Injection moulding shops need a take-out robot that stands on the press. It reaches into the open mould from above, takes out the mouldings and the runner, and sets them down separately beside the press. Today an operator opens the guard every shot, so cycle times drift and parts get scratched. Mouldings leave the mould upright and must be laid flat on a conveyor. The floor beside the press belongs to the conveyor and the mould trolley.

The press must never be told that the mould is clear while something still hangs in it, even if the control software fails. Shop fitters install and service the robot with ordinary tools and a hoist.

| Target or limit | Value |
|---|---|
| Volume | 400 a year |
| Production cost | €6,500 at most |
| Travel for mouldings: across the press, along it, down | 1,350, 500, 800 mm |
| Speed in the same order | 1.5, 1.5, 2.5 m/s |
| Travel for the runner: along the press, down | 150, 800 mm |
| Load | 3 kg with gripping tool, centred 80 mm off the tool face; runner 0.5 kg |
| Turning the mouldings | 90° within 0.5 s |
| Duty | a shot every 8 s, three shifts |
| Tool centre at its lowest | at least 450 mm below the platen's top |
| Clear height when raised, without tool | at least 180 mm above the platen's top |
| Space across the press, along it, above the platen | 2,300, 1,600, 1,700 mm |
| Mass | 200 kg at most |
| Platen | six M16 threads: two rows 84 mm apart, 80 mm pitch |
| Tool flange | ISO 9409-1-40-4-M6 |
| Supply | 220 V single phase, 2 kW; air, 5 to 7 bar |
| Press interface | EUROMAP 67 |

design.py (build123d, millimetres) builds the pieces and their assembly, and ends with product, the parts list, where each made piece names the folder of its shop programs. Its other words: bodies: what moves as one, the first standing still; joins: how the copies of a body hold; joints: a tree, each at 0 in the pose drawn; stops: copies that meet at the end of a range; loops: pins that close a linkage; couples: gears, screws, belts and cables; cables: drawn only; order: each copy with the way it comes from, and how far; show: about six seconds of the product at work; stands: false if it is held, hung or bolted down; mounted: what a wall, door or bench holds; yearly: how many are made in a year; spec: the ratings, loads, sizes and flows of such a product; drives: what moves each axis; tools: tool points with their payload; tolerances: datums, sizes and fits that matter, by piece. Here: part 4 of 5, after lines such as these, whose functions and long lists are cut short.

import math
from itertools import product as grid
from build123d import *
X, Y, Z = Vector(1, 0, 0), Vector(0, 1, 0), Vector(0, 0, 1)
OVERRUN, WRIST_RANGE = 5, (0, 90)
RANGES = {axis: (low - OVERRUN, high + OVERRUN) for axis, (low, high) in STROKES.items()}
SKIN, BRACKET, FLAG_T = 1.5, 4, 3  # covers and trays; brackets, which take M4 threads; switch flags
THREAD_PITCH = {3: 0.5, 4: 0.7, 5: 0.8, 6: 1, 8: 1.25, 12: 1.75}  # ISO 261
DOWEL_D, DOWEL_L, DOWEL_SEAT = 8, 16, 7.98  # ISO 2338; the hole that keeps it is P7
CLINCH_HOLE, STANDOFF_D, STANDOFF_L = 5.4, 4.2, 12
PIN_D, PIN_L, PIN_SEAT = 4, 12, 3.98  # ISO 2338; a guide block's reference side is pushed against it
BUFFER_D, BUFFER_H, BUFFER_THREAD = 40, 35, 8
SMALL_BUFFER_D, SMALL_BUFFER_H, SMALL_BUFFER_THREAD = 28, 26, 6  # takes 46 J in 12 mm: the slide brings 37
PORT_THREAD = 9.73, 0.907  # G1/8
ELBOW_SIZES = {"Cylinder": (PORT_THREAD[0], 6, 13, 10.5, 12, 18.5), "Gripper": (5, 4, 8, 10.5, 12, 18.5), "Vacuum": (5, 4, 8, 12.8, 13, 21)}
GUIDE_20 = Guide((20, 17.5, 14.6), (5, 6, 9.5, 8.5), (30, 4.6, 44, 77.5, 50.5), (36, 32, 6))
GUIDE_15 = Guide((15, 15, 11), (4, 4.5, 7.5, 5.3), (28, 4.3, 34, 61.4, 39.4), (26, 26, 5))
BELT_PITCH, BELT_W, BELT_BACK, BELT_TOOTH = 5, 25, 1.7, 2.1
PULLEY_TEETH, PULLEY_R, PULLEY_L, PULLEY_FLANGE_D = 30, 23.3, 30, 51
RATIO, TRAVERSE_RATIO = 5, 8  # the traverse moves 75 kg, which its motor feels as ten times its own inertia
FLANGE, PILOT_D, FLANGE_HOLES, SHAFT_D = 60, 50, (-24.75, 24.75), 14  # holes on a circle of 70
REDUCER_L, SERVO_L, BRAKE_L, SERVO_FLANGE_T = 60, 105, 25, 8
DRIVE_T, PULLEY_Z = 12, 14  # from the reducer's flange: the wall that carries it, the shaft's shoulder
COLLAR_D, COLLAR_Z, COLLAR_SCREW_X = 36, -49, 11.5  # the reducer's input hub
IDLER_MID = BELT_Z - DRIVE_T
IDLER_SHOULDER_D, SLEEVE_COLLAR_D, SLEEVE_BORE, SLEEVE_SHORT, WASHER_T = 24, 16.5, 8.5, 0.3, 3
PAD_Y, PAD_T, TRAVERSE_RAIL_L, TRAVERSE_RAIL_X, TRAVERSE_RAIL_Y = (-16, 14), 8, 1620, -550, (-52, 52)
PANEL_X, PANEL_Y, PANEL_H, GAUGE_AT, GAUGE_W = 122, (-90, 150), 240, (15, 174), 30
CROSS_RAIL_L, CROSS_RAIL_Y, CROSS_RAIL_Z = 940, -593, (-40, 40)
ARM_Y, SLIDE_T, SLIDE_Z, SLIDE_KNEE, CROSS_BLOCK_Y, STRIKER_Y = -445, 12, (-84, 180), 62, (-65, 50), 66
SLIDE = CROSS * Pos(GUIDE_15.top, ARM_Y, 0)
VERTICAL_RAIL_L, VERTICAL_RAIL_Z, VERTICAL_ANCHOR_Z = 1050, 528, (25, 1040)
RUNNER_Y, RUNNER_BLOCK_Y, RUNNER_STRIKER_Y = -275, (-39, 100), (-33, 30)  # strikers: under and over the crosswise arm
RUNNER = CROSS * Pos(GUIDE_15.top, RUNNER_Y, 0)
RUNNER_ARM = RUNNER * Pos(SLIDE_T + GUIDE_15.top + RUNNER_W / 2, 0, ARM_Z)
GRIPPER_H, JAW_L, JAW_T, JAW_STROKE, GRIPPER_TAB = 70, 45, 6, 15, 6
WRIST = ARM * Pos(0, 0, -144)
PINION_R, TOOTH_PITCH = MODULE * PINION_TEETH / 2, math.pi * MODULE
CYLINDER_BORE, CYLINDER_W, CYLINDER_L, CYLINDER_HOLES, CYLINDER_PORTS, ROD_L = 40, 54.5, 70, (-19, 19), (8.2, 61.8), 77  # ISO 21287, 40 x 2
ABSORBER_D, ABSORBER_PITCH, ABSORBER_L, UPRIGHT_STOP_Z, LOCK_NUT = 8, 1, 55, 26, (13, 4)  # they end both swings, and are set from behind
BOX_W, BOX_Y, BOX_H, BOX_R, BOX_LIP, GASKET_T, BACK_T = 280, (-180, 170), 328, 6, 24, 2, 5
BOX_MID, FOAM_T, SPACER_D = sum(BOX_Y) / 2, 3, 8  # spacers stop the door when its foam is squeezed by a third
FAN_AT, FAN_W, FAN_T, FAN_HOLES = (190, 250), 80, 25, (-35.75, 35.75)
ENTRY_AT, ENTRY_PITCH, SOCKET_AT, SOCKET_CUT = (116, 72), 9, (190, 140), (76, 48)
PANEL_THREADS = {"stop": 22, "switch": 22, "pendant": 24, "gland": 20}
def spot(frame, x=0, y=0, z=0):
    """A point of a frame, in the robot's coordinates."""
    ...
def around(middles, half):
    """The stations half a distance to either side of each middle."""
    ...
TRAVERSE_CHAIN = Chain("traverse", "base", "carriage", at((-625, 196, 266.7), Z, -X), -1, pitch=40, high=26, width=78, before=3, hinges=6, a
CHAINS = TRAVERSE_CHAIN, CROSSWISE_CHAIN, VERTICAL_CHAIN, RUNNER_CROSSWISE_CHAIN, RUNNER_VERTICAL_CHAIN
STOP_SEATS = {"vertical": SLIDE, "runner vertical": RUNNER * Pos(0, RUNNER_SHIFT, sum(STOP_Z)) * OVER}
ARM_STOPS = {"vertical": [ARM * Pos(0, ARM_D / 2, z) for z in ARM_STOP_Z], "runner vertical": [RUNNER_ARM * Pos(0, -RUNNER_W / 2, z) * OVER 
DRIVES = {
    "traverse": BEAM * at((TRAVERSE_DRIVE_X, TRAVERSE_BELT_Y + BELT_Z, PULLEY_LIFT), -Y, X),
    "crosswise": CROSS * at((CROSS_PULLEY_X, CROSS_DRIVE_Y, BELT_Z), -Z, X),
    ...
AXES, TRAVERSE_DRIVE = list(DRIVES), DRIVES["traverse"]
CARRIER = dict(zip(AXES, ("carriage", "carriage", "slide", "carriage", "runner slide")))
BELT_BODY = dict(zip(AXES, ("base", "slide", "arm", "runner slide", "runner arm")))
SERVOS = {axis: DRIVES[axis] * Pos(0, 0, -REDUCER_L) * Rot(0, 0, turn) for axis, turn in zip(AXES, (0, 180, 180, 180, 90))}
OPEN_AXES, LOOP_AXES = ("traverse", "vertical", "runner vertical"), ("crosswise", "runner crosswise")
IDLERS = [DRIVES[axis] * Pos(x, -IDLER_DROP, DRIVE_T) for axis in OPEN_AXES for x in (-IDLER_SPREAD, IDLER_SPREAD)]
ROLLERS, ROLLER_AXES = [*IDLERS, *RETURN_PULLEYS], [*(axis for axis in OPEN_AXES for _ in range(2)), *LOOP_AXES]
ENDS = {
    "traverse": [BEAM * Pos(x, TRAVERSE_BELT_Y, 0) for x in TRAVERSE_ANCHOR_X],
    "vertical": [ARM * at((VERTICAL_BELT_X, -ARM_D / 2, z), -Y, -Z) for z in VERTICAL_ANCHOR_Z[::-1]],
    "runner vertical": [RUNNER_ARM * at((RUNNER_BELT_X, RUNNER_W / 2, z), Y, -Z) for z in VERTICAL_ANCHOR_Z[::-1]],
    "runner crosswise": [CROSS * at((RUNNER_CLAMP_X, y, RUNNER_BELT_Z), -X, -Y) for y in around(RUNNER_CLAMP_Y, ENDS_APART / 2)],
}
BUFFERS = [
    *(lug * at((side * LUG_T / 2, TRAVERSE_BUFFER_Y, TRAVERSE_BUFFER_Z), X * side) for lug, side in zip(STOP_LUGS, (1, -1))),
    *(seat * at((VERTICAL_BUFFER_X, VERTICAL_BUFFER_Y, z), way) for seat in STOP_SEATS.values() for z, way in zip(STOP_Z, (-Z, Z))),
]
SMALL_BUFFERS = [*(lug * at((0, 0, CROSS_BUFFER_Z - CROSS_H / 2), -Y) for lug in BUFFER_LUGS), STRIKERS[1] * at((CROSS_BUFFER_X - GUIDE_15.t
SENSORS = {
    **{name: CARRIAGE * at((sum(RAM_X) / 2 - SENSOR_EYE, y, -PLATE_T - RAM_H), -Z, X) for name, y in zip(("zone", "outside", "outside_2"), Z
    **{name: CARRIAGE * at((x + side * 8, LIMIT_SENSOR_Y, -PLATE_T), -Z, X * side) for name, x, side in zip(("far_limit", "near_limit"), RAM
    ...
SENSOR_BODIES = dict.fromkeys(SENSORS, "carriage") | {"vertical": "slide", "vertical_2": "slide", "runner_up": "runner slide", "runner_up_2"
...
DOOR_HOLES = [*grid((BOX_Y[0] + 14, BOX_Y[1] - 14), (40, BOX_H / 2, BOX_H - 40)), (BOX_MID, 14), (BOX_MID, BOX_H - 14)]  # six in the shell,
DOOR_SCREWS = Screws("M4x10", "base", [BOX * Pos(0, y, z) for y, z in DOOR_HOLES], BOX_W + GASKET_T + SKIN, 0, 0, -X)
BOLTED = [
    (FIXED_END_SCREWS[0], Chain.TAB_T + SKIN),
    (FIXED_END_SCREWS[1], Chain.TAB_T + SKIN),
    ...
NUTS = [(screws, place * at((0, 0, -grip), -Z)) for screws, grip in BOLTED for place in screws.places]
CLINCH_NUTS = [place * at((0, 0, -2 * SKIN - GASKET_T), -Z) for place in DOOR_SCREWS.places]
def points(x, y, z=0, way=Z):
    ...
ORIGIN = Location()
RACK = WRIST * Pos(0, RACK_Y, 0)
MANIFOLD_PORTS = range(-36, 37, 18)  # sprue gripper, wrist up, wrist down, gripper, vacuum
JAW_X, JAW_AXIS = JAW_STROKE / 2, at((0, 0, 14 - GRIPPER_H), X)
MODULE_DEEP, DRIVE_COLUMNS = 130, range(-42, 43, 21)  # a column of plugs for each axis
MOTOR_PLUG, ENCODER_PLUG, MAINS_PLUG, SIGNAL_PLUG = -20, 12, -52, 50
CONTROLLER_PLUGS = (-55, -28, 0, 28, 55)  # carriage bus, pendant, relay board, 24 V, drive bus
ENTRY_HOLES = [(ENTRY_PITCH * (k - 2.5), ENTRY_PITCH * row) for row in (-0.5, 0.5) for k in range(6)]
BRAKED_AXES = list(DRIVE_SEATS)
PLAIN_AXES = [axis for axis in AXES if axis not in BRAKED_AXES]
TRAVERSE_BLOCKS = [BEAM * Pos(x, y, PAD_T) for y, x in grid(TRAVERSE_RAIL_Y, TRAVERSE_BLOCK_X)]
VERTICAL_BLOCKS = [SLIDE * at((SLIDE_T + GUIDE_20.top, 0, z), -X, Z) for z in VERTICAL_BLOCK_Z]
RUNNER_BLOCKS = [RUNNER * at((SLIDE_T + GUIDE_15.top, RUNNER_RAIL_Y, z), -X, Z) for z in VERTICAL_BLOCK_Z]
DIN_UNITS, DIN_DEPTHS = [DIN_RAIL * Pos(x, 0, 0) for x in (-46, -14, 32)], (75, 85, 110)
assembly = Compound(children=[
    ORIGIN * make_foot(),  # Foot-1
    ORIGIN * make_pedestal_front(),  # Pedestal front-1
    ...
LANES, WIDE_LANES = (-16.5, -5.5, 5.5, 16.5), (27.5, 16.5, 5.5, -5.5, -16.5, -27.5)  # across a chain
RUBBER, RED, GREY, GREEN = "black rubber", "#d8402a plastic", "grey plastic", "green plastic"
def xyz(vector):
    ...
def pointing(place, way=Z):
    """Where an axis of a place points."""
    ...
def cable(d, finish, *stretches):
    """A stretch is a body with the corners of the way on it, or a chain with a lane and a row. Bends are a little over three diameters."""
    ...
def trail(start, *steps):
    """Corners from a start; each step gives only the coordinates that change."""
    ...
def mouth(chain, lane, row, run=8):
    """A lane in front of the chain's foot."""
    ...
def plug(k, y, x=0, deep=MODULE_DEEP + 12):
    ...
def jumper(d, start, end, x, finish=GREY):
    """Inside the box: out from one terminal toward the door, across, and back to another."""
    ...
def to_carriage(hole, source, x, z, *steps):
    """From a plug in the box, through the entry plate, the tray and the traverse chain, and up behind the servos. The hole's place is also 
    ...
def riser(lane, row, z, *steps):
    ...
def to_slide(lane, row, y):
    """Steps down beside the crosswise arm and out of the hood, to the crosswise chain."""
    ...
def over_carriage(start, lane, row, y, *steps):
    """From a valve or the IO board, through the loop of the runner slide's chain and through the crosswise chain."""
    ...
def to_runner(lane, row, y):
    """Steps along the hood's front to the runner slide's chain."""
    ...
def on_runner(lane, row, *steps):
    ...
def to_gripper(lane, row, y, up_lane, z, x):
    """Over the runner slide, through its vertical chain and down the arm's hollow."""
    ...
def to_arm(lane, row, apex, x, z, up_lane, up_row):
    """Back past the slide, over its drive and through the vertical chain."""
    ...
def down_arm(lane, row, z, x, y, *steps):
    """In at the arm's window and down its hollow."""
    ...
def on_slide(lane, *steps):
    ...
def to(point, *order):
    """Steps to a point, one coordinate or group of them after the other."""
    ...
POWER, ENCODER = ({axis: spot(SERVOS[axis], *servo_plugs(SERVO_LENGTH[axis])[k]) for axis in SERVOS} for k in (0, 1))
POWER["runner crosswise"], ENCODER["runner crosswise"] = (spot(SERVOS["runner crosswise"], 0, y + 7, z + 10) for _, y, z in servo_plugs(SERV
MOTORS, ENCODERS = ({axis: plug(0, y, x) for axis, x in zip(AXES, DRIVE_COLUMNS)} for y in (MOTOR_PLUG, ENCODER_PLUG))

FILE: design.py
DRIVE_MAINS, DRIVE_RESISTOR, DRIVE_SAFETY, DRIVE_BUS = (plug(0, y, x) for y in (MAINS_PLUG, SIGNAL_PLUG) for x in DRIVE_COLUMNS[::4])
VALVE_PORTS = [spot(MANIFOLD, x, -32, 13) for x in MANIFOLD_PORTS]
ELBOW_MOUTHS = [spot(ELBOWS[use][k], ELBOW_SIZES[use][5], 0, ELBOW_SIZES[use][4]) for use, k in (("Cylinder", 0), ("Cylinder", 1), ("Gripper", 0), ("Vacuum", 0))]
IO_TERMINALS = {
    "bus": (71, 2), "valves": (36, 38), "vacuum": (-3, 38), "wrist": (-22, 38), "vertical": (-37, 38), "sprue": (-50, 38), "runner_up": (-63, 38), "crosswise": (-74, -22),
    "near_limit": (57, -38), "far_limit": (44, -38), "zone": (31, -38), "outside": (18, -38),
    "outside_2": (5, -38), "vertical_2": (-29.5, 38), "runner_up_2": (-56.5, 38),
}
RELAY_TERMINALS = {"controller": (32, 28), "press": (-28, 28), "interlock": (7, 28), "safety": (53, 3), "fan": (-52, 5)}
IO = {name: spot(IO_PLACE, x, y, 9) for name, (x, y) in IO_TERMINALS.items()}
RELAY = {name: spot(RELAY_PLACE, x, y, 9) for name, (x, y) in RELAY_TERMINALS.items()}
BREAKER, CONTACTOR, SAFETY = ([spot(unit, x, y, deep - 20) for y in (32, -32) for x in xs] for unit, deep, xs in zip(DIN_UNITS, DIN_DEPTHS, ([0], (-10, 10), (-18, -6, 6, 18))))
STOP_CONTACTS, SWITCH_CONTACTS = (spot(PANEL[name], 20, 0, -38) for name in ("stop", "switch"))
MAINS_TERMINALS, EARTH_RISE = spot(PANEL["switch"], 0, 16, -16), spot(PLATE_EARTHS[0], 38).Z
EARTHS = [spot(place, 18, 0, 2.5) for place in (*PLATE_EARTHS, SHELL_EARTH, DOOR_EARTH)]
COIL, AIR_LANE = spot(DUMP_VALVE, 0, 40, 27), mouth(TRAVERSE_CHAIN, WIDE_LANES[0], 4.5)


def from_below(name, start, *steps, x):
    """From a switch under the carriage, up through the plate, and along the foot of the IO board."""
    return cable(3, GREY, ("carriage", *trail(start, *steps, dict(z=429), dict(x=x), dict(y=IO[name].Y), *to(IO[name], "xz"))))


CABLES = [
    cable(6, RUBBER, *to_carriage(1, MOTORS["traverse"], 470, 525, dict(x=POWER["traverse"].X), dict(y=149), *to(POWER["traverse"], "z", "y"))),
    cable(5, RUBBER, *to_carriage(2, ENCODERS["traverse"], 469, ENCODER["traverse"].Z, *to(ENCODER["traverse"], "x", "y"))),
    cable(6, RUBBER, *to_carriage(9, MOTORS["crosswise"], 517, 624, *to(POWER["crosswise"], "xy", "z"))),
    cable(5, RUBBER, *to_carriage(10, ENCODERS["crosswise"], 503, 676, *to(ENCODER["crosswise"], "xy", "z"))),
    cable(
        7, RUBBER, *to_carriage(6, MOTORS["vertical"], 453, 610, dict(x=-96.5), *to_slide(LANES[1], 6, 2)),
        *on_slide(LANES[1], dict(y=ARM_Y + 80), *to(POWER["vertical"], "z", "y", "x")),
    ),
    cable(
        5, RUBBER, *to_carriage(7, ENCODERS["vertical"], 496, 610, dict(x=-107.5), *to_slide(LANES[0], 6, 2)),
        *on_slide(LANES[0], dict(y=ARM_Y + 80), dict(z=ENCODER["vertical"].Z), dict(y=ARM_Y + 40), dict(x=-165, y=ARM_Y - 45), *to(ENCODER["vertical"], "y", "x")),
    ),
    cable(6, RUBBER, *to_carriage(8, MOTORS["runner crosswise"], 477, 570, dict(x=POWER["runner crosswise"].X), dict(y=160), dict(y=70, z=POWER["runner crosswise"].Z), *to(POWER["runner crosswise"], "y"))),
    cable(5, RUBBER, *to_carriage(11, ENCODERS["runner crosswise"], 489, ENCODER["runner crosswise"].Z, *to(ENCODER["runner crosswise"], "x", "y"))),
    cable(
        7, RUBBER, *to_carriage(4, MOTORS["runner vertical"], 478, 676, dict(x=-20, y=-91), dict(z=539), *to_runner(12.5, 0, -91)[1:]),
        *on_runner(12.5, 0, dict(y=RUNNER_Y + 60), dict(x=-90), *to(POWER["runner vertical"], "yz", "x")),
    ),
    cable(
        5, RUBBER, *to_carriage(5, ENCODERS["runner vertical"], 517, 688, dict(x=-32, y=-99), dict(z=539), *to_runner(4.5, 0, -99)[1:]),
        *on_runner(4.5, 0, dict(y=RUNNER_Y + 52), dict(x=-162), *to(ENCODER["runner vertical"], "yz", "x")),
    ),
    cable(7, GREY, *to_carriage(3, plug(1, CONTROLLER_PLUGS[0]), 473, IO["bus"].Z, *to(IO["bus"], "x", "y"))),
    # Air to the manifold, and on to the wrist cylinder, the gripper, the suction cups and the sprue gripper
    cable(8, RUBBER, ("base", spot(REGULATOR, 34, 0, 25), spot(DUMP_VALVE, -34, 0, 25))),
    cable(
        8, RUBBER, ("base", *trail(spot(DUMP_VALVE, 34, 0, 25), dict(x=-355), dict(z=305), dict(x=-420, y=AIR_LANE.Y), dict(x=-500, z=AIR_LANE.Z)), AIR_LANE),
        (TRAVERSE_CHAIN, WIDE_LANES[0], 4.5), ("carriage", *riser(WIDE_LANES[0], 4.5, spot(MANIFOLD, y=15).Z, *to(spot(MANIFOLD, -55, 15, 14), "x", "y"))),
    ),
    cable(
        4, RED, *over_carriage(VALVE_PORTS[1], LANES[0], -6, 40, dict(z=554), dict(y=-20), dict(x=15)), *to_arm(LANES[0], -6, 108, -9, 634, LANES[2], 4.5),
        down_arm(LANES[2], 4.5, 830, 80, 11, *to(ELBOW_MOUTHS[1], "z", "x", "y")),
    ),
    cable(
        4, RED, *over_carriage(VALVE_PORTS[2], LANES[1], -6, 31, dict(z=560), dict(y=-20), dict(x=15)), *to_arm(LANES[1], -6, 99, -17, 639, LANES[1], 4.5),
        down_arm(LANES[1], 4.5, 845, 74, 11, *to(ELBOW_MOUTHS[0], "z", "x", "y")),
    ),
    cable(
        4, RED, *over_carriage(VALVE_PORTS[3], LANES[2], -6, 23, dict(z=566), dict(y=-20), dict(x=15)), *to_arm(LANES[2], -6, 90, -25, 644, LANES[0], -4.5),
        down_arm(LANES[0], -4.5, 852, ELBOW_MOUTHS[2].X, 18, *to(ELBOW_MOUTHS[2], "z")),
    ),
    cable(
        6, RED, *over_carriage(spot(EJECTOR, 0, -44, 31), LANES[3], -6, 14, dict(z=574)), *to_arm(LANES[3], -6, 81, -34, 635, LANES[1], -4.5),
        down_arm(LANES[1], -4.5, 838, ELBOW_MOUTHS[3].X, 14.5, dict(z=271), dict(y=ELBOW_MOUTHS[3].Y, z=252), *to(ELBOW_MOUTHS[3], "z")),
    ),
    cable(4, RED, ("carriage", *trail(VALVE_PORTS[4], dict(z=578), *to(spot(EJECTOR, 0, -44, 13), "y", "z")))),
    cable(4, RED, ("carriage", *trail(spot(EJECTOR, -10, 0, 31), dict(y=GAUGE_AT[0]), *to(GAUGE.position, "z", "x")))),
    cable(4, RED, ("carriage", *trail(VALVE_PORTS[0], dict(z=539), *to_runner(-12, 0, -88))), *to_gripper(-12, 0, 67, -4, 825, 6)),
    # Switches and valves
    cable(
        4, GREY, *over_carriage(IO["wrist"], LANES[3], 6, 2, dict(z=601), dict(x=100)), *to_arm(LANES[3], 6, 70, -46, 629, LANES[3], 4.5),
        down_arm(LANES[3], 4.5, 822, 89, 8, dict(x=79, y=ARM_Y + 19, z=320), *to(spot(JUNCTION, 7, -4, 6), "z", "xy")),
    ),
    cable(3, GREY, ("arm", *trail(spot(JUNCTION, 7, 8, 4), dict(x=113.5), dict(y=ARM_Y + 5, z=236), dict(y=ARM_Y - 12)))),
    cable(3, GREY, ("arm", *trail((113.5, ARM_Y - 14.5, 224), dict(z=207), dict(y=ARM_Y - 26)))),
    cable(
        3, GREY, ("carriage", *trail(IO["vertical"], dict(z=610), dict(x=100), *to_slide(LANES[2], 6, 2))),
        *on_slide(LANES[2], dict(y=ARM_Y + 85), *to(spot(SENSORS["vertical"], -6, 0, 7), "x", "y", "z")),
    ),
    cable(
        3, GREY, ("carriage", *trail(IO["vertical_2"], dict(z=605.5), dict(x=100), *to_slide(11, 6, 2))),
        *on_slide(11, dict(y=ARM_Y + 80), dict(x=86), *to(spot(SENSORS["vertical_2"], -6, 0, 3), "xy", "z")),
    ),
    cable(3, GREY, ("carriage", *trail(IO["sprue"], dict(z=543), *to_runner(-3.5, 4, -97))), *to_gripper(-3.5, 4, 46, 4, 845, -5)),
    cable(
        3, GREY, ("carriage", *trail(IO["runner_up"], dict(z=535), *to_runner(-3.5, -4, -97))),
        *on_runner(-3.5, -4, dict(y=RUNNER_Y + 46), dict(x=3), dict(y=RUNNER_Y - 69.5), dict(z=540), *to(spot(SENSORS["runner_up"], -6, 0, 7), "x", "y", "z")),
    ),
    cable(
        3, GREY, ("carriage", *trail(IO["runner_up_2"], dict(z=539), dict(y=-92.5), dict(x=100, z=535), *to_runner(-7.5, -4, -92.5)[1:])),
        *on_runner(-7.5, -4, dict(y=RUNNER_Y + 41), dict(x=8), dict(y=RUNNER_Y - 69.5), dict(z=544), dict(x=86), *to(spot(SENSORS["runner_up_2"], -6, 0, 3), "xy", "z")),
    ),
    cable(3, GREY, ("carriage", *trail(spot(SENSORS["crosswise"], -3, -6, 5), dict(y=-113), dict(x=5), dict(z=435), dict(x=25, y=-97), dict(x=IO["crosswise"].X), *to(IO["crosswise"], "yz")))),
    from_below("near_limit", spot(SENSORS["near_limit"], -3, -6, 5), dict(y=154), x=137),
    from_below("far_limit", spot(SENSORS["far_limit"], -3, 6, 5), dict(y=160), dict(x=88), x=141),
    from_below("zone", spot(SENSORS["zone"], 38, 0, 5), dict(x=100), dict(y=166), x=149.5),
    from_below("outside", spot(SENSORS["outside"], 38, 0, 5), dict(x=94), dict(y=172), x=153.5),
    from_below("outside_2", spot(SENSORS["outside_2"], 38, 0, 5), dict(x=88), dict(y=178), x=157.5),
    cable(3, GREY, ("carriage", spot(GAUGE, -8, -GAUGE_W / 2, 17), IO["vacuum"])),
    cable(5, GREY, ("carriage", *trail(spot(MANIFOLD, 41, 26, 13), dict(z=680), *to(IO["valves"], "x", "z")))),
    cable(3, GREY, ("base", *trail(SAFETY[3], dict(x=432), *to(spot(ENTRY, *ENTRY_HOLES[0]), "yz"), dict(x=-250), *to(COIL, "xy", "z")))),
    # Mains
    cable(9, RUBBER, ("base", *trail(spot(PANEL["gland"], 0, 32, 60), *to(PANEL["gland"].position, "z"), *to(MAINS_TERMINALS, "x", "y", "z")))),
    cable(3, GREEN, ("base", *trail(MAINS_TERMINALS - X * 6, dict(z=EARTH_RISE + 8), *to(EARTHS[0], "y", "x", "z")))),  # the cord's earth core runs on from the end of its sheath
    cable(3, GREEN, ("base", *trail(EARTHS[1], dict(z=EARTH_RISE), dict(x=420), *to(EARTHS[3], "z", "y", "x")))),
    cable(3, GREEN, ("base", *trail(EARTHS[2], dict(z=EARTH_RISE), dict(x=470), *to(EARTHS[4], "z", "x", "y")))),
    jumper(5, SWITCH_CONTACTS, BREAKER[1], 524),
    jumper(5, BREAKER[0], plug(3, 16, deep=57), 531),
    jumper(5, plug(3, -16, deep=57), CONTACTOR[2], 538),
    jumper(4, plug(3, -16, 5, 57), plug(2, -50), 433),
    jumper(5, CONTACTOR[0], DRIVE_MAINS, 436),
    jumper(4, plug(4, 0, deep=42), DRIVE_RESISTOR, 445),
    # 24 V, bus and safety circuit
    jumper(3, plug(2, 46), plug(1, CONTROLLER_PLUGS[3]), 433, RED),
    jumper(3, plug(2, 56), DRIVE_BUS - Z * 6, 440, RED),
    jumper(3, plug(2, 51, 4), SAFETY[4], 510, RED),
    jumper(4, plug(1, CONTROLLER_PLUGS[4]), DRIVE_BUS + Z * 5, 433),
    jumper(5, plug(1, CONTROLLER_PLUGS[2]), RELAY["controller"], 447),
    jumper(3, plug(1, CONTROLLER_PLUGS[0] + 8), RELAY["interlock"], 440),
    cable(7, GREY, ("base", *trail(RELAY["press"], *to(spot(PRESS_SOCKET, -15, 0, -14), "x", "z", "y")))),
    cable(5, GREY, ("base", *trail(SAFETY[7], *to(spot(PRESS_SOCKET, 20, SOCKET_CUT[1] / 2 - 1, -9), "x", "y", "z")))),
    jumper(5, RELAY["safety"], SAFETY[1], 538),
    jumper(4, STOP_CONTACTS, SAFETY[2], 545),
    jumper(4, SAFETY[0], DRIVE_SAFETY, 524),  # stop request, safe torque off and the brakes' 24 V
    jumper(4, SAFETY[5], CONTACTOR[3], 385),  # coil and mirror contact
    cable(5, GREY, ("base", *trail(spot(PANEL["pendant"], z=-10), dict(y=60), dict(x=435), *to(plug(1, CONTROLLER_PLUGS[1]), "yz", "x")))),
    cable(4, GREY, ("base", *trail(spot(PANEL["pendant"], 0, 7, -10), dict(y=30), dict(x=400), dict(z=216), *to(SAFETY[6], "y", "z", "x")))),  # its stop button and enabling switch
    *(cable(1.5, finish, ("base", *trail(spot(FAN, side, 39, FAN_T), dict(y=RELAY["fan"].Y - side), dict(x=330), dict(x=310, z=RELAY["fan"].Z), *to(RELAY["fan"], "x")))) for side, finish in ((-1.25, RED), (1.25, RUBBER))),
]


# ---------------------------------------------------------------- product

STEEL, SHEET, ALUMINIUM, EXTRUSION = "mild steel S235", "steel DC01", "aluminium 6061-T6", "aluminium 6063-T6"
PAINT, BLACK = "#d9dae2 paint", "black plastic"


def numbered(piece, *numbers):
    """Copies by their numbers, or all up to one number."""
    return [f"{piece}-{k}" for k in (range(1, numbers[0] + 1) if len(numbers) == 1 else numbers)]


def one(*pieces):
    return [f"{piece}-1" for piece in pieces]


def made(material, finish, *pieces):
    return {piece: {"folder": piece.lower().replace(" ", "_"), "material": material, "finish": finish} for piece in pieces}


def bought(name, material, finish, grams, *threads):
    return {"bought": name, "material": material, "finish": finish, "grams": grams, **({"threads": sum(threads, [])} if threads else {})}


def threads(d, depth, places, male=False, pitch=None):
    """Threads from each place along its -z."""
    return [{"male": male, "d": d, "pitch": pitch or THREAD_PITCH[d], "from": xyz(place.position), "to": xyz(spot(place, z=-depth))} for place in places]


def guide_pieces(axis, guide, length, kilonewtons, grams_a_metre, block_grams):
    name = f"profile rail and carriage {guide.width}, standard, {length} long, {kilonewtons} kN"
    holes = threads(guide.screw, guide.deep, points(around(0, guide.along / 2), around(0, guide.across / 2), guide.top))
    return {f"{axis} rail": bought(name, "bearing steel 100Cr6", "steel", round(grams_a_metre * length / 1000)), f"{axis} block": bought(name, "bearing steel 100Cr6", "steel", block_grams, holes)}


def chain_pieces(chain, grams):
    name = f"cable chain, {chain.pitch} pitch, {chain.high} x {chain.width} outside, with end feet"
    return {f"{chain.axis.capitalize()} chain {part}": bought(name, "PA6-GF30", BLACK, grams) for part in ("foot", "link", "head")}


def chain_links(chain):
    name = f"{chain.axis.capitalize()} chain"
    return [f"{name} foot-1", *numbered(f"{name} link", chain.count - 2), f"{name} head-1"]


def panel_pieces(name, head, back, sold_as, finish, grams):
    d = PANEL_THREADS[name]
    return {head: bought(sold_as, "PA6", finish, grams, threads(d, 10, [ORIGIN], True, 1.5)), back: bought(sold_as, "PA6", BLACK, grams, threads(d, 6, [Pos(0, 0, -SKIN)], pitch=1.5))}


def reducer_pieces(piece, ratio, torque):
    name, flange = REDUCER_NAME.format(ratio, torque), (FLANGE_HOLES, FLANGE_HOLES)
    return {
        piece: bought(name, ALUMINIUM, "black paint", 850, threads(5, 12, points(*flange)), threads(5, 12, points(*flange, -REDUCER_L, -Z))),
        f"{piece} input": bought(name, "alloy steel 42CrMo4", "steel", 80, threads(4, 12, points(COLLAR_SCREW_X, -0.75, COLLAR_Z, Y))),
        f"{piece} output": bought(name, "alloy steel 42CrMo4", "steel", 220, threads(5, 16, points(0, 0, PULLEY_Z + PULLEY_L - 0.5))),
    }


def buffer_piece(d, high, stud, stroke, joules, grams):
    return bought(f"profile damper {d} x {high}, {stroke} mm stroke, {joules} J in an emergency, with screw M{stud}", "TPE", "black rubber", grams, threads(stud, 2 * stud, [ORIGIN], True))


SERVO_NAME = "AC servo motor 220 V 400 W, 1.27 N m, 3.8 N m peak, 3000 rpm rated, 6000 at most, 2.8 A, high inertia 0.6 kg cm2, multi-turn absolute encoder"
BRAKED_NAME = SERVO_NAME + ", 24 V spring brake 2 N m"
REDUCER_NAME = "planetary reducer 60, {}:1, {} N m, 16 mm output shaft in tapered roller bearings for 2400 N radial, clamping input hub 14"
CYLINDER_NAME = "compact air cylinder 40 x 25, inside thread M8, with two reed switches 24 V"
GRIPPER_NAME = "sprue gripper: a single-acting air cylinder 16 x 15 that works one jaw, with bracket and grip switch 24 V"
BELT_NAME = "timing belt round-tooth 5 mm, 25 wide, open, high-flex steel cord, {} long"

PIECES = {
    **made(STEEL, PAINT, "Foot", "Pedestal front", "Pedestal rear", "Pedestal web", "Pedestal back", "Pedestal top", "Beam", "Rail pad", "Beam end", "Box flange", "Stop lug", "Belt bracket"),
    **made(SHEET, PAINT, "Beam cap", "Beam cap lid", "Traverse tray", "Tray bracket", "Valve panel", "Hood", "Hood left", "Hood right", "Crosswise tray", "Tip cap", "Tip cap lid"),
    **made(SHEET, PAINT, "Crosswise chain bracket", "Vertical chain support", "Slide cover", "Arm chain bracket", "Wrist cover", "Box shell", "Box lid", "Box door"),
    **made(SHEET, PAINT, "Runner chain support", "Runner chain bracket", "Runner cover"),
    **made(SHEET, "zinc steel", "Mould flag", "Outside flag", "Arm flag"),
    **made("aluminium 5052-H32", "aluminium", "Back plate"),
    **made(EXTRUSION, "#d9dae2 aluminium", "Crosswise arm", "Vertical arm", "Runner arm"),
    **made(ALUMINIUM, "aluminium", "Carriage plate", "Traverse striker", "Traverse drive bracket", "Crosswise drive bracket", "Return bracket", "Buffer lug", "Slide plate", "Belt bridge", "Striker"),
    **made(ALUMINIUM, "aluminium", "Vertical drive plate", "Stop block", "Arm stop", "Arm cap", "Wrist hanger", "Belt anchor", "Belt tensioner", "Belt comb", "Belt clamp", "Idler"),
    **made(ALUMINIUM, "aluminium", "Runner shelf", "Return block", "Runner plate", "Runner cap"),
    **made(ALUMINIUM, "dark grey aluminium", "Wrist body", "Tool holder"),
    **made("steel C45", "blackened steel", "Pinion shaft", "Rack", "Idler sleeve"),
    **made("foam", "black rubber", "Door gasket"),
    **made("FR4", "green plastic", "IO board", "Relay board"),
    **guide_pieces("Traverse", GUIDE_20, TRAVERSE_RAIL_L, 17.8, 2210, 300),
    **guide_pieces("Crosswise", GUIDE_15, CROSS_RAIL_L, 11.4, 1450, 180),
    **guide_pieces("Vertical", GUIDE_20, VERTICAL_RAIL_L, 17.8, 2210, 300),
    **guide_pieces("Runner", GUIDE_15, VERTICAL_RAIL_L, 11.4, 1450, 180),
    "Servo": bought(SERVO_NAME, ALUMINIUM, "black paint", 950),
    "Servo rotor": bought(SERVO_NAME, "steel C45", "steel", 450),
    "Braked servo": bought(BRAKED_NAME, ALUMINIUM, "black paint", 1400),
    "Braked servo rotor": bought(BRAKED_NAME, "steel C45", "steel", 450),
    **reducer_pieces("Reducer", RATIO, 40),
    **reducer_pieces("Traverse reducer", TRAVERSE_RATIO, 30),
    "Key": bought("parallel key DIN6885 A 5 x 5 x 25, steel C45", "steel C45", "steel", 5),
    "Pulley": bought("timing pulley round-tooth 5 mm, 30 teeth, for 25 wide, bore 16 with keyway", ALUMINIUM, "aluminium", 115),
    "Return pulley": bought("timing idler pulley round-tooth 5 mm, 30 teeth, for 25 wide, bored for two bearings 6001 and a circlip", ALUMINIUM, "aluminium", 75),
    "Pulley washer": bought("shaft end washer 5.5 x 20 x 2", "steel C45", "blackened steel", 5),
    "Traverse belt": bought(BELT_NAME.format(1775), "TPU", "black rubber", 185),
    "Traverse belt wrap": bought(BELT_NAME.format(1775), "TPU", "black rubber", 15),
    "Crosswise belt": bought(BELT_NAME.format(2630), "TPU", "black rubber", 300),
    "Runner belt": bought(BELT_NAME.format(1065), "TPU", "black rubber", 120),
    "Vertical belt": bought(BELT_NAME.format(1200), "TPU", "black rubber", 115),
    "Vertical belt wrap": bought(BELT_NAME.format(1200), "TPU", "black rubber", 15),
    **{f"{name} bearing {ring}": {"bought": f"BEARING {size}"} for name, size in (("Idler", 6001), ("Wrist", 6003)) for ring in ("inner", "outer")},
    "Idler circlip": bought("bore circlip DIN 472 28 x 1.2, groove 29.4 x 1.3", "spring steel", "blackened steel", 2),
    "Wrist circlip": bought("bore circlip DIN 472 35 x 1.5, groove 37 x 1.6", "spring steel", "blackened steel", 3.5),
    "Idler washer": bought(f"hardened clamp washer 8.4 x 16 x {WASHER_T}", "steel C45", "blackened steel", 3.5),
    "Buffer": buffer_piece(BUFFER_D, BUFFER_H, BUFFER_THREAD, 16, 130, 40),
    "Small buffer": buffer_piece(SMALL_BUFFER_D, SMALL_BUFFER_H, SMALL_BUFFER_THREAD, 12, 46, 16),
    "Shock absorber": bought("hydraulic shock absorber M8 x 1, 6 mm stroke, 3 J, with hardened stop nose", "steel C45", "blackened steel", 17, threads(ABSORBER_D, ABSORBER_L, [Pos(0, 0, ABSORBER_L)], True, ABSORBER_PITCH)),
    "Lock nut": {"bought": f"ISO4035 M{ABSORBER_D}x{ABSORBER_PITCH}"},
    **{name: piece for chain, grams in zip(CHAINS, (30, 40, 22, 12, 12)) for name, piece in chain_pieces(chain, grams).items()},

    "Wrist cylinder": bought(CYLINDER_NAME, ALUMINIUM, "aluminium", 390, threads(PORT_THREAD[0], 7, points(-CYLINDER_W / 2, 0, CYLINDER_PORTS, -X), pitch=PORT_THREAD[1])),
    "Wrist piston": bought(CYLINDER_NAME, "stainless steel 304", "steel", 85, threads(8, 14, points(0, 0, ROD_L))),
    "Sprue gripper": bought(GRIPPER_NAME, ALUMINIUM, "dark grey aluminium", 240),
    "Sprue jaw": bought(GRIPPER_NAME, "steel C45", "steel", 50),
    "Cylinder elbow": bought("push-in elbow G1/8 with exhaust throttle, 4 mm tube, swivelling, 10 bar", "brass C360", BLACK, 18, threads(PORT_THREAD[0], 6, [ORIGIN], True, PORT_THREAD[1])),
    **{f"{use} elbow": bought(f"push-in elbow M5, {tube} mm tube, swivelling, 10 bar", "brass C360", BLACK, 5, threads(5, 4, [ORIGIN], True)) for use, tube in (("Gripper", 4), ("Vacuum", 6))},
    **{f"{place} grommet": bought("rubber edge trim for 4 mm walls, cut to length", "rubber NR", "black rubber", 3) for place in ("Panel", "Arm", "Runner")},
    "Filter regulator": bought("air filter regulator G1/4, 0.5 to 8.5 bar, 5 micron, with lockable venting shut-off, gauge and bracket", "aluminium A380", "light grey paint", 450),
    "Dump valve": bought("soft-start and dump valve G1/4, vents without power, coil 24 V 2 W, with silencer and bracket", "aluminium A380", "light grey paint", 300),
    "Valve manifold": bought("manifold with a 5/2 double-solenoid valve and three 3/2 valves, five coils 24 V 1 W", ALUMINIUM, "aluminium", 550),
    "Tool socket": bought("sensor junction 24 V, with a socket M8 of 3 poles for the tool", "PBT-GF30", BLACK, 12),
    "Vacuum ejector": bought("vacuum ejector, 1.2 mm nozzle, -85 kPa, with filter and silencer", "PBT-GF30", "light grey plastic", 90),
    "Vacuum switch": bought("digital vacuum switch 24 V, -20 to -80 kPa", "PBT-GF30", BLACK, 45, threads(3, 7, points((-10, 10), 0, 0, -Z))),
    "Proximity switch": bought("inductive proximity switch 24 V, 8 mm range on steel, sensing at its top", "PBT-GF30", "orange plastic", 15),
    "End-face proximity switch": bought("inductive proximity switch 24 V, 8 mm range on steel, sensing at its end", "PBT-GF30", "orange plastic", 15),
    "Drive unit": bought("five-axis servo amplifier 220 V 2 kW, 2.8 A and 9 A peak an axis, with its own fan, two-channel safe torque off, dynamic braking, two brake outputs and encoder battery", "PC-ABS V0", "dark grey plastic", 2800),
    "Controller": bought("five-axis motion controller 24 V 10 W", SHEET, "dark grey paint", 700),
    "Power supply": bought("enclosed power supply 220 V to 24 V, 150 W", "aluminium 5052-H32", "aluminium", 600),
    "Mains filter": bought("mains filter 250 V 10 A", SHEET, "zinc steel", 220),
    "Braking resistor": bought("braking resistor 50 ohm 100 W, aluminium case, with thermal cut-out", ALUMINIUM, "aluminium", 160),
    "DIN rail": bought("mounting rail EN 60715, 35 x 7.5, 112 long", "galvanised steel DX51D", "zinc steel", 50),
    "Circuit breaker": bought("circuit breaker 230 V C10, live and neutral, with rail clip", "PA6 V0", "white plastic", 120),
    "Contactor": bought("contactor 230 V 12 A, coil 24 V, with mirror contact and rail clip", "PA6 V0", "light grey plastic", 350),
    "Safety controller": bought("programmable safety controller 24 V, PL e, 20 inputs, four outputs 2 A with delay, two contacts, with rail clip", "PA6 V0", "yellow plastic", 300),
    "Earth lug": bought("earth lug M4, toothed, for 1.5 mm2", "copper", "tin", 2),
    "Fan": bought("fan 80 x 25, 24 V 2 W", "PBT-GF30", BLACK, 80),
    "Air inlet": bought("outlet and inlet grille 116 with filter mat G3, IP54, for a cut-out of 92", "PC-ABS V0", "light grey plastic", 60),
    "Cable entry": bought("split cable entry plate with twelve gripping grommets", "TPE", "black rubber", 30),
    "Press socket": bought("heavy-duty socket, 50 poles, EUROMAP 67", "aluminium A380", "grey paint", 190),
    **panel_pieces("stop", "Stop button", "Stop contacts", "emergency stop 22 mm, two break contacts 24 V 3 A", "red plastic", 40),
    **panel_pieces("switch", "Main switch", "Main switch contacts", "rotary main switch 250 V 20 A, two poles", "red plastic", 60),
    **panel_pieces("pendant", "Pendant socket", "Pendant socket nut", "circular socket M24, 17 poles, for the teach pendant", "steel", 20),
    **panel_pieces("gland", "Cable gland", "Cable gland nut", "cable gland M20 with lock nut and cord grip", BLACK, 6),
    "Dowel": {"bought": f"ISO2338 {DOWEL_D}x{DOWEL_L}"},
    "Reference pin": {"bought": f"ISO2338 {PIN_D}x{PIN_L}"},
    "Standoff": {"bought": f"STANDOFF M3x{STANDOFF_L}"},
    "Nut": {"bought": "ISO4032 M4"},
    "Clinch nut": {"bought": "CLINCH M4"},
    "Slot washer": {"bought": "ISO7089 M6"},
    "Door spacer": bought(f"spacer {SPACER_D} x 4.3 x {GASKET_T}", ALUMINIUM, "aluminium", 0.2),
    "Flag spacer": bought(f"spacer {SPACER_D} x 4.3 x {FLAG_SPACER:.0f}", ALUMINIUM, "aluminium", 1.2),
    **{s.piece: {"bought": f"{'ISO4762' if s.head == 'Cap' else 'ISO7380'} {s.size}"} for s in Screws.sets},
}

SERVO_COPIES = {axis: [f"{name}-{k}", f"{name} rotor-{k}"] for name, axes in (("Servo", PLAIN_AXES), ("Braked servo", BRAKED_AXES)) for k, axis in enumerate(axes, 1)}
REDUCER_COPIES = {axis: [f"Reducer{part}-{k}" if k else f"Traverse reducer{part}-1" for part in ("", " input", " output")] for k, axis in enumerate(AXES)}
END_COPIES = {axis: [f"Belt tensioner-{k}", f"Belt anchor-{k}", *numbered("Belt clamp", 2 * k - 1, 2 * k)] for k, axis in enumerate(ENDS, 1)}
SENSOR_COPIES = dict(zip(SENSORS, [*numbered("Proximity switch", len(SENSORS) - 1), "End-face proximity switch-1"]))
ROLLER_COPIES = [*numbered("Idler", len(IDLERS)), *numbered("Return pulley", 2)]
ROLLER_BODIES = [f"{axis} idler {ROLLER_AXES[: k + 1].count(axis)}" for k, axis in enumerate(ROLLER_AXES)]
BELTS = dict(zip(AXES, (*one("Traverse belt", "Crosswise belt", "Vertical belt", "Runner belt"), "Vertical belt-2")))
WRAPS = dict(zip(OPEN_AXES, ("Traverse belt wrap-1", *numbered("Vertical belt wrap", 2))))


def rings(ring, k):
    """The inner or outer rings of roller k's two bearings."""
    return numbered(f"Idler bearing {ring}", 2 * k + 1, 2 * k + 2)


def nuts(screw_set):
    return [f"Nut-{k + 1}" for k, (owner, _) in enumerate(NUTS) if owner is screw_set]


BODIES = {
    "base": [],
    "carriage": [
        *one("Carriage plate", "Traverse striker", "Traverse drive bracket", "Valve panel", "IO board", "Valve manifold", "Vacuum ejector", "Vacuum switch", "Hood", "Hood left", "Hood right"),
        *one("Crosswise arm", "Crosswise drive bracket", "Return bracket", "Crosswise belt", "Runner shelf", "Return block", "Runner belt", "Crosswise tray", "Tip cap", "Panel grommet"),
        *numbered("Traverse block", 4), *numbered("Crosswise rail", 2), *numbered("Tip cap lid", 2), *numbered("Buffer lug", 3), *numbered("Small buffer", 3),
        *numbered("Dowel", 3, 4), *numbered("Standoff", 4), *numbered("Slot washer", 2),
    ],
    "slide": [
        *one("Slide plate", "Belt bridge", "Belt comb", "Striker", "Vertical drive plate", "Stop block", "Crosswise chain bracket", "Vertical chain support", "Slide cover"),
        *numbered("Crosswise block", 4), *numbered("Vertical block", 2), *numbered("Reference pin", 2), *numbered("Buffer", 3, 4),
    ],
    "arm": [
        *one("Vertical arm", "Vertical rail", "Vertical belt", "Arm cap", "Arm flag", "Arm grommet", "Arm chain bracket", "Wrist hanger", "Wrist body", "Wrist cylinder", "Wrist cover", "Tool socket"),
        *(copy for piece in ("Arm stop", "Wrist bearing outer", "Wrist circlip", "Shock absorber", "Lock nut", *(f"{use} elbow" for use in ELBOWS)) for copy in numbered(piece, 2)),
    ],
    "wrist": [*one("Pinion shaft", "Tool holder"), *numbered("Wrist bearing inner", 2)],
    "rack": one("Rack", "Wrist piston"),
    "runner slide": [
        *one("Runner plate", "Belt bracket", "Runner chain support", "Runner cover"), "Vertical drive plate-2", "Stop block-2", "Small buffer-4",
        *numbered("Crosswise block", 5, 6, 7, 8), *numbered("Runner block", 2), *numbered("Reference pin", 3, 4), *numbered("Striker", 2, 3), *numbered("Buffer", 5, 6),
    ],
    "runner arm": [
        *one("Runner arm", "Runner rail", "Runner cap", "Runner grommet", "Runner chain bracket", "Sprue gripper"), "Vertical belt-2", "Arm flag-2", *numbered("Flag spacer", 2), *numbered("Arm stop", 3, 4),
    ],
    "jaw": one("Sprue jaw"),
    **{f"{axis} pulley": [REDUCER_COPIES[axis][2], *(f"{piece}-{k}" for piece in ("Key", "Pulley", "Pulley washer"))] for k, axis in enumerate(AXES, 1)},
    **{f"{axis} rotor": [SERVO_COPIES[axis][1], REDUCER_COPIES[axis][1]] for axis in AXES},
    **{body: [ROLLER_COPIES[k], *rings("outer", k), f"Idler circlip-{k + 1}"] for k, body in enumerate(ROLLER_BODIES)},
}
for axis in AXES:
    BODIES[CARRIER[axis]] += [SERVO_COPIES[axis][0], REDUCER_COPIES[axis][0], *([WRAPS[axis]] if axis in WRAPS else [])]
    BODIES[BELT_BODY[axis]] += END_COPIES.get(axis, [])
for name, copy in SENSOR_COPIES.items():
    BODIES[SENSOR_BODIES[name]].append(copy)
for k, axis in enumerate(ROLLER_AXES):
    BODIES[CARRIER[axis]] += [f"Idler sleeve-{k + 1}", f"Idler washer-{k + 1}", *rings("inner", k)]
for chain in CHAINS:
    for body, link in zip(chain.bodies, chain_links(chain)):
        BODIES.setdefault(body, []).append(link)
for screw_set in Screws.sets:
    BODIES[screw_set.body] += screw_set.copies + nuts(screw_set)

WELDS = {
    "Foot-1": one("Pedestal front", "Pedestal rear", "Pedestal web", "Pedestal back"),
    "Pedestal top-1": one("Pedestal front", "Pedestal rear"),
    "Pedestal web-1": one("Pedestal front", "Pedestal rear"),
    "Pedestal back-1": one("Pedestal front", "Pedestal rear"),
    "Beam-1": [*numbered("Rail pad", 2), *numbered("Stop lug", 2), *one("Beam end", "Box flange")],
    "Beam cap-1": numbered("Beam cap lid", 2),
    "Traverse tray-1": numbered("Tray bracket", 3),  # spot welds
    "Hood-1": one("Hood left", "Hood right"),
    "Tip cap-1": numbered("Tip cap lid", 2),
    "Box shell-1": numbered("Box lid", 2),
}
PRESSED = {
    "Pedestal top-1": numbered("Dowel", 2),
    "Carriage plate-1": numbered("Dowel", 3, 4),
    "Slide plate-1": numbered("Reference pin", 2),
    "Runner plate-1": numbered("Reference pin", 3, 4),
    "Valve panel-1": numbered("Standoff", 4),
    "Back plate-1": numbered("Standoff", 5, 6, 7, 8),
    "Box shell-1": numbered("Clinch nut", 6),
    "Box lid-1": ["Clinch nut-7"],
    "Box lid-2": ["Clinch nut-8"],
    "Pinion shaft-1": numbered("Wrist bearing inner", 2),
    "Wrist body-1": numbered("Wrist bearing outer", 2),
    **{roller: rings("outer", k) for k, roller in enumerate(ROLLER_COPIES)},
}
# Switchgear hangs on its rail by spring clips, and a grommet is pushed over its wall's edge
CLAMPED = {"DIN rail-1": one("Circuit breaker", "Contactor", "Safety controller"), **{REDUCER_COPIES[axis][1]: [SERVO_COPIES[axis][1]] for axis in AXES}}
SNAPPED = {
    "Valve panel-1": one("Panel grommet"), "Vertical arm-1": one("Arm grommet"), "Runner arm-1": one("Runner grommet"), "Wrist body-1": numbered("Wrist circlip", 2),
    **{roller: [f"Idler circlip-{k + 1}"] for k, roller in enumerate(ROLLER_COPIES)},
}
GLUED = {"Box shell-1": one("Door gasket")}  # self-adhesive
JOINS = [[copy, onto, kind] for kind, table in (("weld", WELDS), ("press", PRESSED), ("clamp", CLAMPED), ("snap", SNAPPED), ("glue", GLUED)) for onto, joined in table.items() for copy in joined]


def joint(name, kind, on, moves, place, axis, span=None, **more):
    return {"name": name, "type": kind, "on": on, "moves": moves, "at": xyz(place.position), "axis": xyz(axis), **({"range": list(span)} if span else {}), **more}


def spindle(name, on, place):
    return joint(name, "hinge", on, name, place, pointing(place))


def chain_joints(chain):
    """Each link bends 30 degrees one way, and hardly at all the other."""
    for k in range(1, chain.count - 1):
        span = -2 * (k > 1) - chain.bend(k), 30 - chain.bend(k)
        yield joint(chain.bodies[k], "hinge", chain.bodies[k - 1], chain.bodies[k], chain.places[k], pointing(chain.frame, -Y), span, limp=True)


RACK_RATIO, PULLEY_RATIO = -math.radians(PINION_R), 360 / (PULLEY_TEETH * BELT_PITCH)
JOINTS = [
    joint("traverse", "slide", "base", "carriage", TRAVERSE_BLOCKS[0], X, RANGES["traverse"]),
    joint("crosswise", "slide", "carriage", "slide", SLIDE, Y, RANGES["crosswise"]),
    joint("vertical", "slide", "slide", "arm", VERTICAL_BLOCKS[0], Z, RANGES["vertical"]),
    joint("runner crosswise", "slide", "carriage", "runner slide", RUNNER, Y, RANGES["runner crosswise"], after={"crosswise": -200}),
    joint("runner vertical", "slide", "runner slide", "runner arm", RUNNER_BLOCKS[0], Z, RANGES["runner vertical"]),
    joint("jaw", "slide", "runner arm", "jaw", RUNNER_ARM * JAW_AXIS, -X, (0, JAW_STROKE - 1)),
    joint("wrist", "hinge", "arm", "wrist", WRIST, X, WRIST_RANGE),
    joint("rack", "slide", "arm", "rack", RACK, Z, sorted(RACK_RATIO * angle for angle in WRIST_RANGE)),
    *(spindle(f"{axis} {part}", CARRIER[axis], frames[axis]) for axis in AXES for part, frames in (("pulley", DRIVES), ("rotor", SERVOS))),
    *(spindle(body, CARRIER[axis], place * Pos(0, 0, IDLER_MID)) for body, axis, place in zip(ROLLER_BODIES, ROLLER_AXES, ROLLERS)),
    *(hinge for chain in CHAINS for hinge in chain_joints(chain)),
]
MEETINGS = {
    "traverse": (("Traverse striker-1", "Buffer-1"), ("Traverse striker-1", "Buffer-2")),
    "crosswise": (("Striker-1", "Small buffer-1"), ("Striker-1", "Small buffer-4")),
    "vertical": (("Arm stop-2", "Buffer-4"), ("Arm stop-1", "Buffer-3")),
    "runner crosswise": (("Striker-3", "Small buffer-3"), ("Striker-2", "Small buffer-2")),
    "runner vertical": (("Arm stop-4", "Buffer-5"), ("Arm stop-3", "Buffer-6")),
    "wrist": (("Tool holder-1", "Shock absorber-1"), ("Tool holder-1", "Shock absorber-2")),
    "jaw": (("Sprue jaw-1", "Sprue gripper-1"),) * 2,
}
STOPS = [{"joint": moving["name"], "at": end, "between": list(pair)} for moving in JOINTS for end, pair in zip(moving.get("range", ()), MEETINGS.get(moving["name"], ()))]
BELT_ENDS = BELTS | {"crosswise": "Belt comb-1", "runner crosswise": END_COPIES["runner crosswise"][1]}
COUPLES = [
    *(
        {"follows": f"{axis} pulley", "drive": axis, "ratio": sense * PULLEY_RATIO, "between": [f"Pulley-{k}", BELT_ENDS[axis]], "belt": WRAPS.get(axis, BELTS[axis])}
        for k, (axis, sense) in enumerate(zip(AXES, (1, -1, -1, 1, 1)), 1)
    ),
    *({"follows": f"{axis} rotor", "drive": f"{axis} pulley", "ratio": TRAVERSE_RATIO if axis == "traverse" else RATIO, "between": REDUCER_COPIES[axis][1:], "unit": True} for axis in AXES),
    *({"follows": body, "drive": axis, "between": [roller, BELTS[axis]], "friction": True} for body, axis, roller in zip(ROLLER_BODIES[:-2], ROLLER_AXES, ROLLER_COPIES)),
    *({"follows": body, "drive": f"{axis} pulley", "between": [roller, f"Pulley-{AXES.index(axis) + 1}"], "belt": BELTS[axis]} for body, axis, roller in zip(ROLLER_BODIES[-2:], LOOP_AXES, ROLLER_COPIES[-2:])),
    {"follows": "rack", "drive": "wrist", "ratio": RACK_RATIO, "between": ["Rack-1", "Pinion shaft-1"]},
]


def put(what, way, travel=40):
    return {"put": what if isinstance(what, list) else [what], "from": xyz(way), "travel": travel}


def lead(what, *moves):
    """Straight moves from the place outward."""
    return {"put": what, "path": [xyz(way) for way in moves]}


def group(name, way, travel, *steps):
    """Built aside, then put in."""
    return [{"group": name, "steps": list(steps)}, put(f"@{name}", way, travel)]


def screw_in(*sets, further=2):
    """The steps that put in sets of screws, and their nuts."""
    steps = []
    for screw_set in sets:
        way = Vector(pointing(screw_set.places[0]))
        steps.append(put(screw_set.copies, way, screw_set.length + further))
        if nuts(screw_set):
            steps.append(put(nuts(screw_set), -way, 12))
    return steps


def thread_in(*pieces):
    return [{"put": [piece], "in_place": "threaded"} for piece in pieces]


def roller_steps(k):
    way, n = Vector(pointing(ROLLERS[k])), k + 1
    bearings = [put(list(pair), way) for pair in zip(rings("inner", k), rings("outer", k))]
    return [*group(ROLLER_BODIES[k], way, 40, {"put": [ROLLER_COPIES[k]]}, *bearings, put(f"Idler circlip-{n}", way), put(f"Idler sleeve-{n}", -way)), put(f"Idler washer-{n}", way), *screw_in(ROLLER_SCREWS[k])]


def drive_steps(axis):
    way, n = Vector(pointing(DRIVES[axis])), AXES.index(axis) + 1
    return [
        *group(f"{axis} gear", -way, 60, {"put": REDUCER_COPIES[axis]}, put(f"Key-{n}", pointing(DRIVES[axis], X))),
        *screw_in(REDUCER_SCREWS[axis]), put(SERVO_COPIES[axis], -way), *screw_in(SERVO_SCREWS[axis], COLLAR_SCREWS[axis], further=25),
        put(f"Pulley-{n}", way), put(f"Pulley washer-{n}", way), *screw_in(PULLEY_SCREWS[axis]),
    ]


def belt_steps(axis):
    """The far end is clamped to its link, and the near end to the block that the draw screw pulls."""
    way, parts = pointing(ENDS[axis][0]), END_COPIES[axis]
    return [put(parts[:2], way, 20), *thread_in(BELTS[axis]), put(parts[2:], way, 20), *screw_in(CLAMP_SCREWS[axis], ANCHOR_SCREWS[axis], DRAW_SCREWS[axis], HOLD_DOWN_SCREWS[axis])]


def buffer_steps(*numbers, piece="Buffer", places=BUFFERS):
    return [put(f"{piece}-{n}", pointing(places[n - 1]), 2 * BUFFER_THREAD + 2) for n in numbers]


def small_buffer_steps(*numbers):
    return buffer_steps(*numbers, piece="Small buffer", places=SMALL_BUFFERS)


def sensor_steps(*names):
    return [step for name in names for step in (put(SENSOR_COPIES[name], pointing(SENSORS[name])), *screw_in(SENSOR_SCREWS[name]))]


def arm_steps(axis, name, tube, rail, blocks, plate, *on_plate):
    """The blocks are run onto their rail first, so that it lines them up while the plate is screwed to them."""
    n = BRAKED_AXES.index(axis) + 1
    steps = [{"put": [tube]}, put(rail, -X), *screw_in(VERTICAL_RAIL_SCREWS[axis]), put(numbered(blocks, 2), -Z, 420), put(f"{name} grommet-1", X), put(f"{name} cap-1", Z), *screw_in(ARM_CAP_SCREWS[axis])]
    steps += [put(numbered("Arm stop", 2 * n - 1, 2 * n), pointing(ARM_STOPS[axis][0], Y)), *screw_in(*ARM_STOP_SCREWS[axis], further=30)]
    steps += [*group(f"{axis} plate", -X, 40, {"put": [plate]}, put(numbered("Reference pin", 2 * n - 1, 2 * n), X), *on_plate), *screw_in(VERTICAL_BLOCK_SCREWS[axis])]
    return [*steps, put(f"Stop block-{n}", pointing(STOP_SEATS[axis], Y), 60), *screw_in(STOP_SCREWS[axis])]


def lift_steps(axis, way, travel):
    """Buffers, drive and belt follow when the slide is screwed to its blocks."""
    n = BRAKED_AXES.index(axis) + 1
    drive = group(f"{axis} drive", way, travel, {"put": [f"Vertical drive plate-{n}"]}, *drive_steps(axis), *roller_steps(2 * n), *roller_steps(2 * n + 1))
    return [*buffer_steps(2 * n + 1, 2 * n + 2), *drive, *screw_in(VERTICAL_PLATE_SCREWS[axis]), *thread_in(WRAPS[axis]), *belt_steps(axis)]


def chain_steps(k):
    foot, *links, head = chain_links(CHAINS[k])
    return [put(foot, pointing(CHAINS[k].fixed_seat)), *screw_in(FIXED_END_SCREWS[k]), *thread_in(*links, head), *screw_in(MOVING_END_SCREWS[k])]


ORDER = [
    {"put": ["Foot-1"]},
    put(one("Pedestal front", "Pedestal rear"), Z), put(one("Pedestal web", "Pedestal back"), Z, 260), put("Pedestal top-1", Z), put(numbered("Dowel", 2), Z),
    put(one("Filter regulator", "Dump valve"), Y), *screw_in(REGULATOR_SCREWS),
    *group("beam", Z, 40, {"put": ["Beam-1"]}, put(numbered("Rail pad", 2), Z), put(numbered("Stop lug", 2), Y), put("Beam end-1", -X), put("Box flange-1", X)),
    *screw_in(BEAM_BOLTS), put(numbered("Traverse rail", 2), Z), *screw_in(TRAVERSE_RAIL_SCREWS), put(numbered("Traverse block", 4), X, 340), *buffer_steps(1, 2),
    *group("tray", Y, 40, {"put": ["Traverse tray-1"]}, put(numbered("Tray bracket", 3), -Z)),
    *screw_in(TRAY_SCREWS), put(one("Mould flag", "Outside flag"), Y), *screw_in(*FLAG_SCREWS), *belt_steps("traverse"),
    *group("carriage", Z, 80, {"put": ["Carriage plate-1"]}, put(numbered("Dowel", 3, 4), Z), put("Traverse striker-1", -Z), *screw_in(RAM_SCREWS), *sensor_steps("zone", "outside", "outside_2", "far_limit", "near_limit")),
    *screw_in(TRAVERSE_BLOCK_SCREWS),
    *group("traverse drive", Z, 90, {"put": ["Traverse drive bracket-1"]}, *drive_steps("traverse"), *roller_steps(0), *roller_steps(1), *thread_in(WRAPS["traverse"])),
    *screw_in(DRIVE_FOOT_SCREWS),
    *group(
        "valves", Z, 40, {"put": ["Valve panel-1"]}, put(numbered("Standoff", 4), -X), put("Panel grommet-1", X), put("Vacuum switch-1", X), *screw_in(GAUGE_SCREWS),
        put(one("Valve manifold", "Vacuum ejector"), -X), *screw_in(MANIFOLD_SCREWS, EJECTOR_SCREWS),
    ),
    *screw_in(PANEL_SCREWS), put("IO board-1", X), *screw_in(BOARD_SCREWS[0]),
    *group(
        "crosswise", Z, 40, {"put": ["Crosswise arm-1"]}, put(numbered("Crosswise rail", 2), X), *screw_in(CROSS_RAIL_SCREWS), put(numbered("Crosswise block", 8), -Y, 960),
        *group("crosswise drive", Z, 80, {"put": ["Crosswise drive bracket-1"]}, *drive_steps("crosswise")), *screw_in(CROSS_DRIVE_SCREWS),
        *group("return", -Z, 70, {"put": ["Return bracket-1"]}, *roller_steps(6)), put(numbered("Slot washer", 2), -Z), *screw_in(RETURN_SCREWS, JACK_SCREW),
        *group("runner drive", Z, 60, {"put": ["Runner shelf-1"]}, *drive_steps("runner crosswise")), *screw_in(SHELF_SCREWS),
        *group("runner return", -X, 40, {"put": ["Return block-1"]}, *roller_steps(7)), *screw_in(RETURN_BLOCK_SCREWS),
        put(numbered("Buffer lug", 2), -Z), put("Buffer lug-3", Z), put(LUG_SCREWS.copies[:4], -Z, 50), put(LUG_SCREWS.copies[4:], Z, 50), *small_buffer_steps(1, 2, 3), *sensor_steps("crosswise"),
    ),
    lead(CROSS_BOLTS.copies[::2], Z * -80, Y * -200), lead(CROSS_BOLTS.copies[1::2], Z * -36, X * -40, Y * 200),
    put("Belt comb-1", X), *thread_in(BELTS["crosswise"]), put("Belt bridge-1", X), *screw_in(BRIDGE_CLAMP_SCREWS),
    *group(
        "runner slide", X, 90,
        *arm_steps("runner vertical", "Runner", "Runner arm-1", "Runner rail-1", "Runner block", "Runner plate-1", put(numbered("Striker", 2, 3), -X), *screw_in(STRIKER_SCREWS[1]), *small_buffer_steps(4)), *sensor_steps("runner_up", "runner_up_2"),
        put(one("Sprue gripper", "Sprue jaw"), -Y), *screw_in(GRIPPER_SCREWS),
    ),
    *screw_in(RUNNER_BLOCK_SCREWS), *lift_steps("runner vertical", X, 230), put(numbered("Flag spacer", 2), X), put("Arm flag-2", X), *screw_in(ARM_FLAG_SCREWS["runner vertical"]),
    put("Belt bracket-1", Z, 90), *screw_in(BELT_BRACKET_SCREWS), *belt_steps("runner crosswise"),
    put("Runner chain support-1", X, 130), *screw_in(SUPPORT_SCREWS["runner vertical"]), put("Runner chain bracket-1", X), *screw_in(ARM_BRACKET_SCREWS["runner vertical"]),
    *group(
        "slide", X, 160, *arm_steps("vertical", "Arm", "Vertical arm-1", "Vertical rail-1", "Vertical block", "Slide plate-1", put("Striker-1", -X), *screw_in(STRIKER_SCREWS[0])),
        *screw_in(CLIP_SCREWS), *sensor_steps("vertical", "vertical_2"), put("Crosswise chain bracket-1", -X), *screw_in(CHAIN_BRACKET_SCREWS),
    ),
    *screw_in(CROSS_BLOCK_SCREWS, BRIDGE_SCREWS), *lift_steps("vertical", -Y, 130),
    *group(
        "wrist", -Z, 60, {"put": ["Wrist body-1"]},
        *group("cylinder", Z, 80, {"put": one("Wrist cylinder", "Wrist piston")}, put("Rack-1", -Z)), *screw_in(CYLINDER_SCREWS), put("Pinion shaft-1", X, 60),
        *(step for k, way in ((1, X), (2, -X)) for step in (put([f"Wrist bearing {ring}-{k}" for ring in ("inner", "outer")], way), put(f"Wrist circlip-{k}", way))),
        put("Tool holder-1", -Y, 70), *screw_in(TOOL_SCREWS), put(numbered("Cylinder elbow", 2), -X),
        *group(
            "hanger", Y, 40, {"put": ["Wrist hanger-1"]}, put(one("Gripper elbow", "Vacuum elbow", "Tool socket"), -Y), *screw_in(JUNCTION_SCREWS), put(["Gripper elbow-2", "Vacuum elbow-2"], -X),
            put("Shock absorber-1", Y, 60), put("Lock nut-1", Y, 10), put("Shock absorber-2", -Z, 60), put("Lock nut-2", -Z, 25),
        ),
        *screw_in(BODY_SCREWS),
    ),
    *screw_in(HANGER_SCREWS, further=15), put("Wrist cover-1", -Y, 110), *screw_in(WRIST_COVER_SCREWS),
    put("Vertical chain support-1", -Y), *screw_in(SUPPORT_SCREWS["vertical"]), put(one("Arm chain bracket", "Arm flag"), X), *screw_in(ARM_BRACKET_SCREWS["vertical"], ARM_FLAG_SCREWS["vertical"]),
    put("Crosswise tray-1", -X), *screw_in(CROSS_TRAY_SCREWS), *(step for k in range(len(CHAINS)) for step in chain_steps(k)),
    *group(
        "box", X, 40, {"put": ["Box shell-1"]}, put(numbered("Clinch nut", 6), -X, 10),
        *(step for n, way in ((1, -Z), (2, Z)) for step in group(f"lid {n}", way, 40, {"put": [f"Box lid-{n}"]}, put(f"Clinch nut-{6 + n}", -X, 10))),
        put("Earth lug-4", -Y), *screw_in(SHELL_EARTH_SCREW), put("Press socket-1", Y), put(SOCKET_SCREWS.copies, Y), lead(nuts(SOCKET_SCREWS), Y * -30, X * BOX_W),
        put("Cable gland-1", -X), put("Cable gland nut-1", X, BOX_W), put("Cable entry-1", -X), put(ENTRY_SCREWS.copies, -X), lead(nuts(ENTRY_SCREWS), X * 15, Y * -30, X * BOX_W),
    ),
    *group(
        "switchgear", X, BOX_W, {"put": ["Back plate-1"]}, put(numbered("Standoff", 5, 6, 7, 8), -X), put("Relay board-1", X), *screw_in(BOARD_SCREWS[1]),
        put([*one("Drive unit", "Controller", "Power supply", "Mains filter", "Braking resistor", "DIN rail"), *numbered("Earth lug", 3)], X),
        *screw_in(MODULE_SCREWS, SMALL_MODULE_SCREWS, DIN_SCREWS, EARTH_SCREWS),
        put(one("Circuit breaker", "Contactor", "Safety controller"), -Y, 130),
    ),
    *screw_in(BOX_BOLTS),

    put(one("Stop button", "Main switch", "Pendant socket"), Y), lead(one("Stop contacts", "Main switch contacts", "Pendant socket nut"), Y * -30, X * BOX_W),
    lead(["Fan-1"], Y * -30, X * 150), *screw_in(FAN_SCREWS),
    put("Door gasket-1", X), put(numbered("Door spacer", len(DOOR_HOLES)), X),
    *group("door", X, 40, {"put": ["Box door-1"]}, put("Earth lug-5", -X), put("Air inlet-1", X), *screw_in(DOOR_EARTH_SCREW, INLET_SCREWS)), *screw_in(DOOR_SCREWS),
    *group("beam cap", -X, 40, {"put": ["Beam cap-1"]}, put("Beam cap lid-1", Z), put("Beam cap lid-2", -Z)), *screw_in(CAP_SCREWS),
    *group("tip cap", -Y, 100, {"put": ["Tip cap-1"]}, put("Tip cap lid-1", -Z), put("Tip cap lid-2", Z)), *screw_in(TIP_SCREWS),
    put("Runner cover-1", X, 110), *screw_in(RUNNER_COVER_SCREWS),
    *group("hood", Z, 320, {"put": ["Hood-1"]}, put("Hood left-1", -X), put("Hood right-1", X)), *screw_in(*HOOD_SCREWS),
    put("Slide cover-1", X, 160), *screw_in(COVER_FRONT_SCREWS, COVER_REAR_SCREWS),
]


def move(seconds, *runs, wrist=(0, 0)):
    """Axes run from one number of chain links to another, and their chains roll with them."""
    count = max(abs(end - start) for _, start, end in runs)
    for step in range(1, count + 1):
        values = {"wrist": wrist[0] + (wrist[1] - wrist[0]) * step / count}
        for chain, start, end in runs:
            travel = 2 * chain.pitch * (start + math.copysign(min(step, abs(end - start)), end - start))
            values |= {chain.axis: travel, **{chain.bodies[k]: chain.bend(k, travel) - chain.bend(k) for k in range(1, chain.count - 1) if k not in (2, chain.count - 4)}}
        yield {"move": values, "seconds": round(seconds / count, 3), "steady": True}
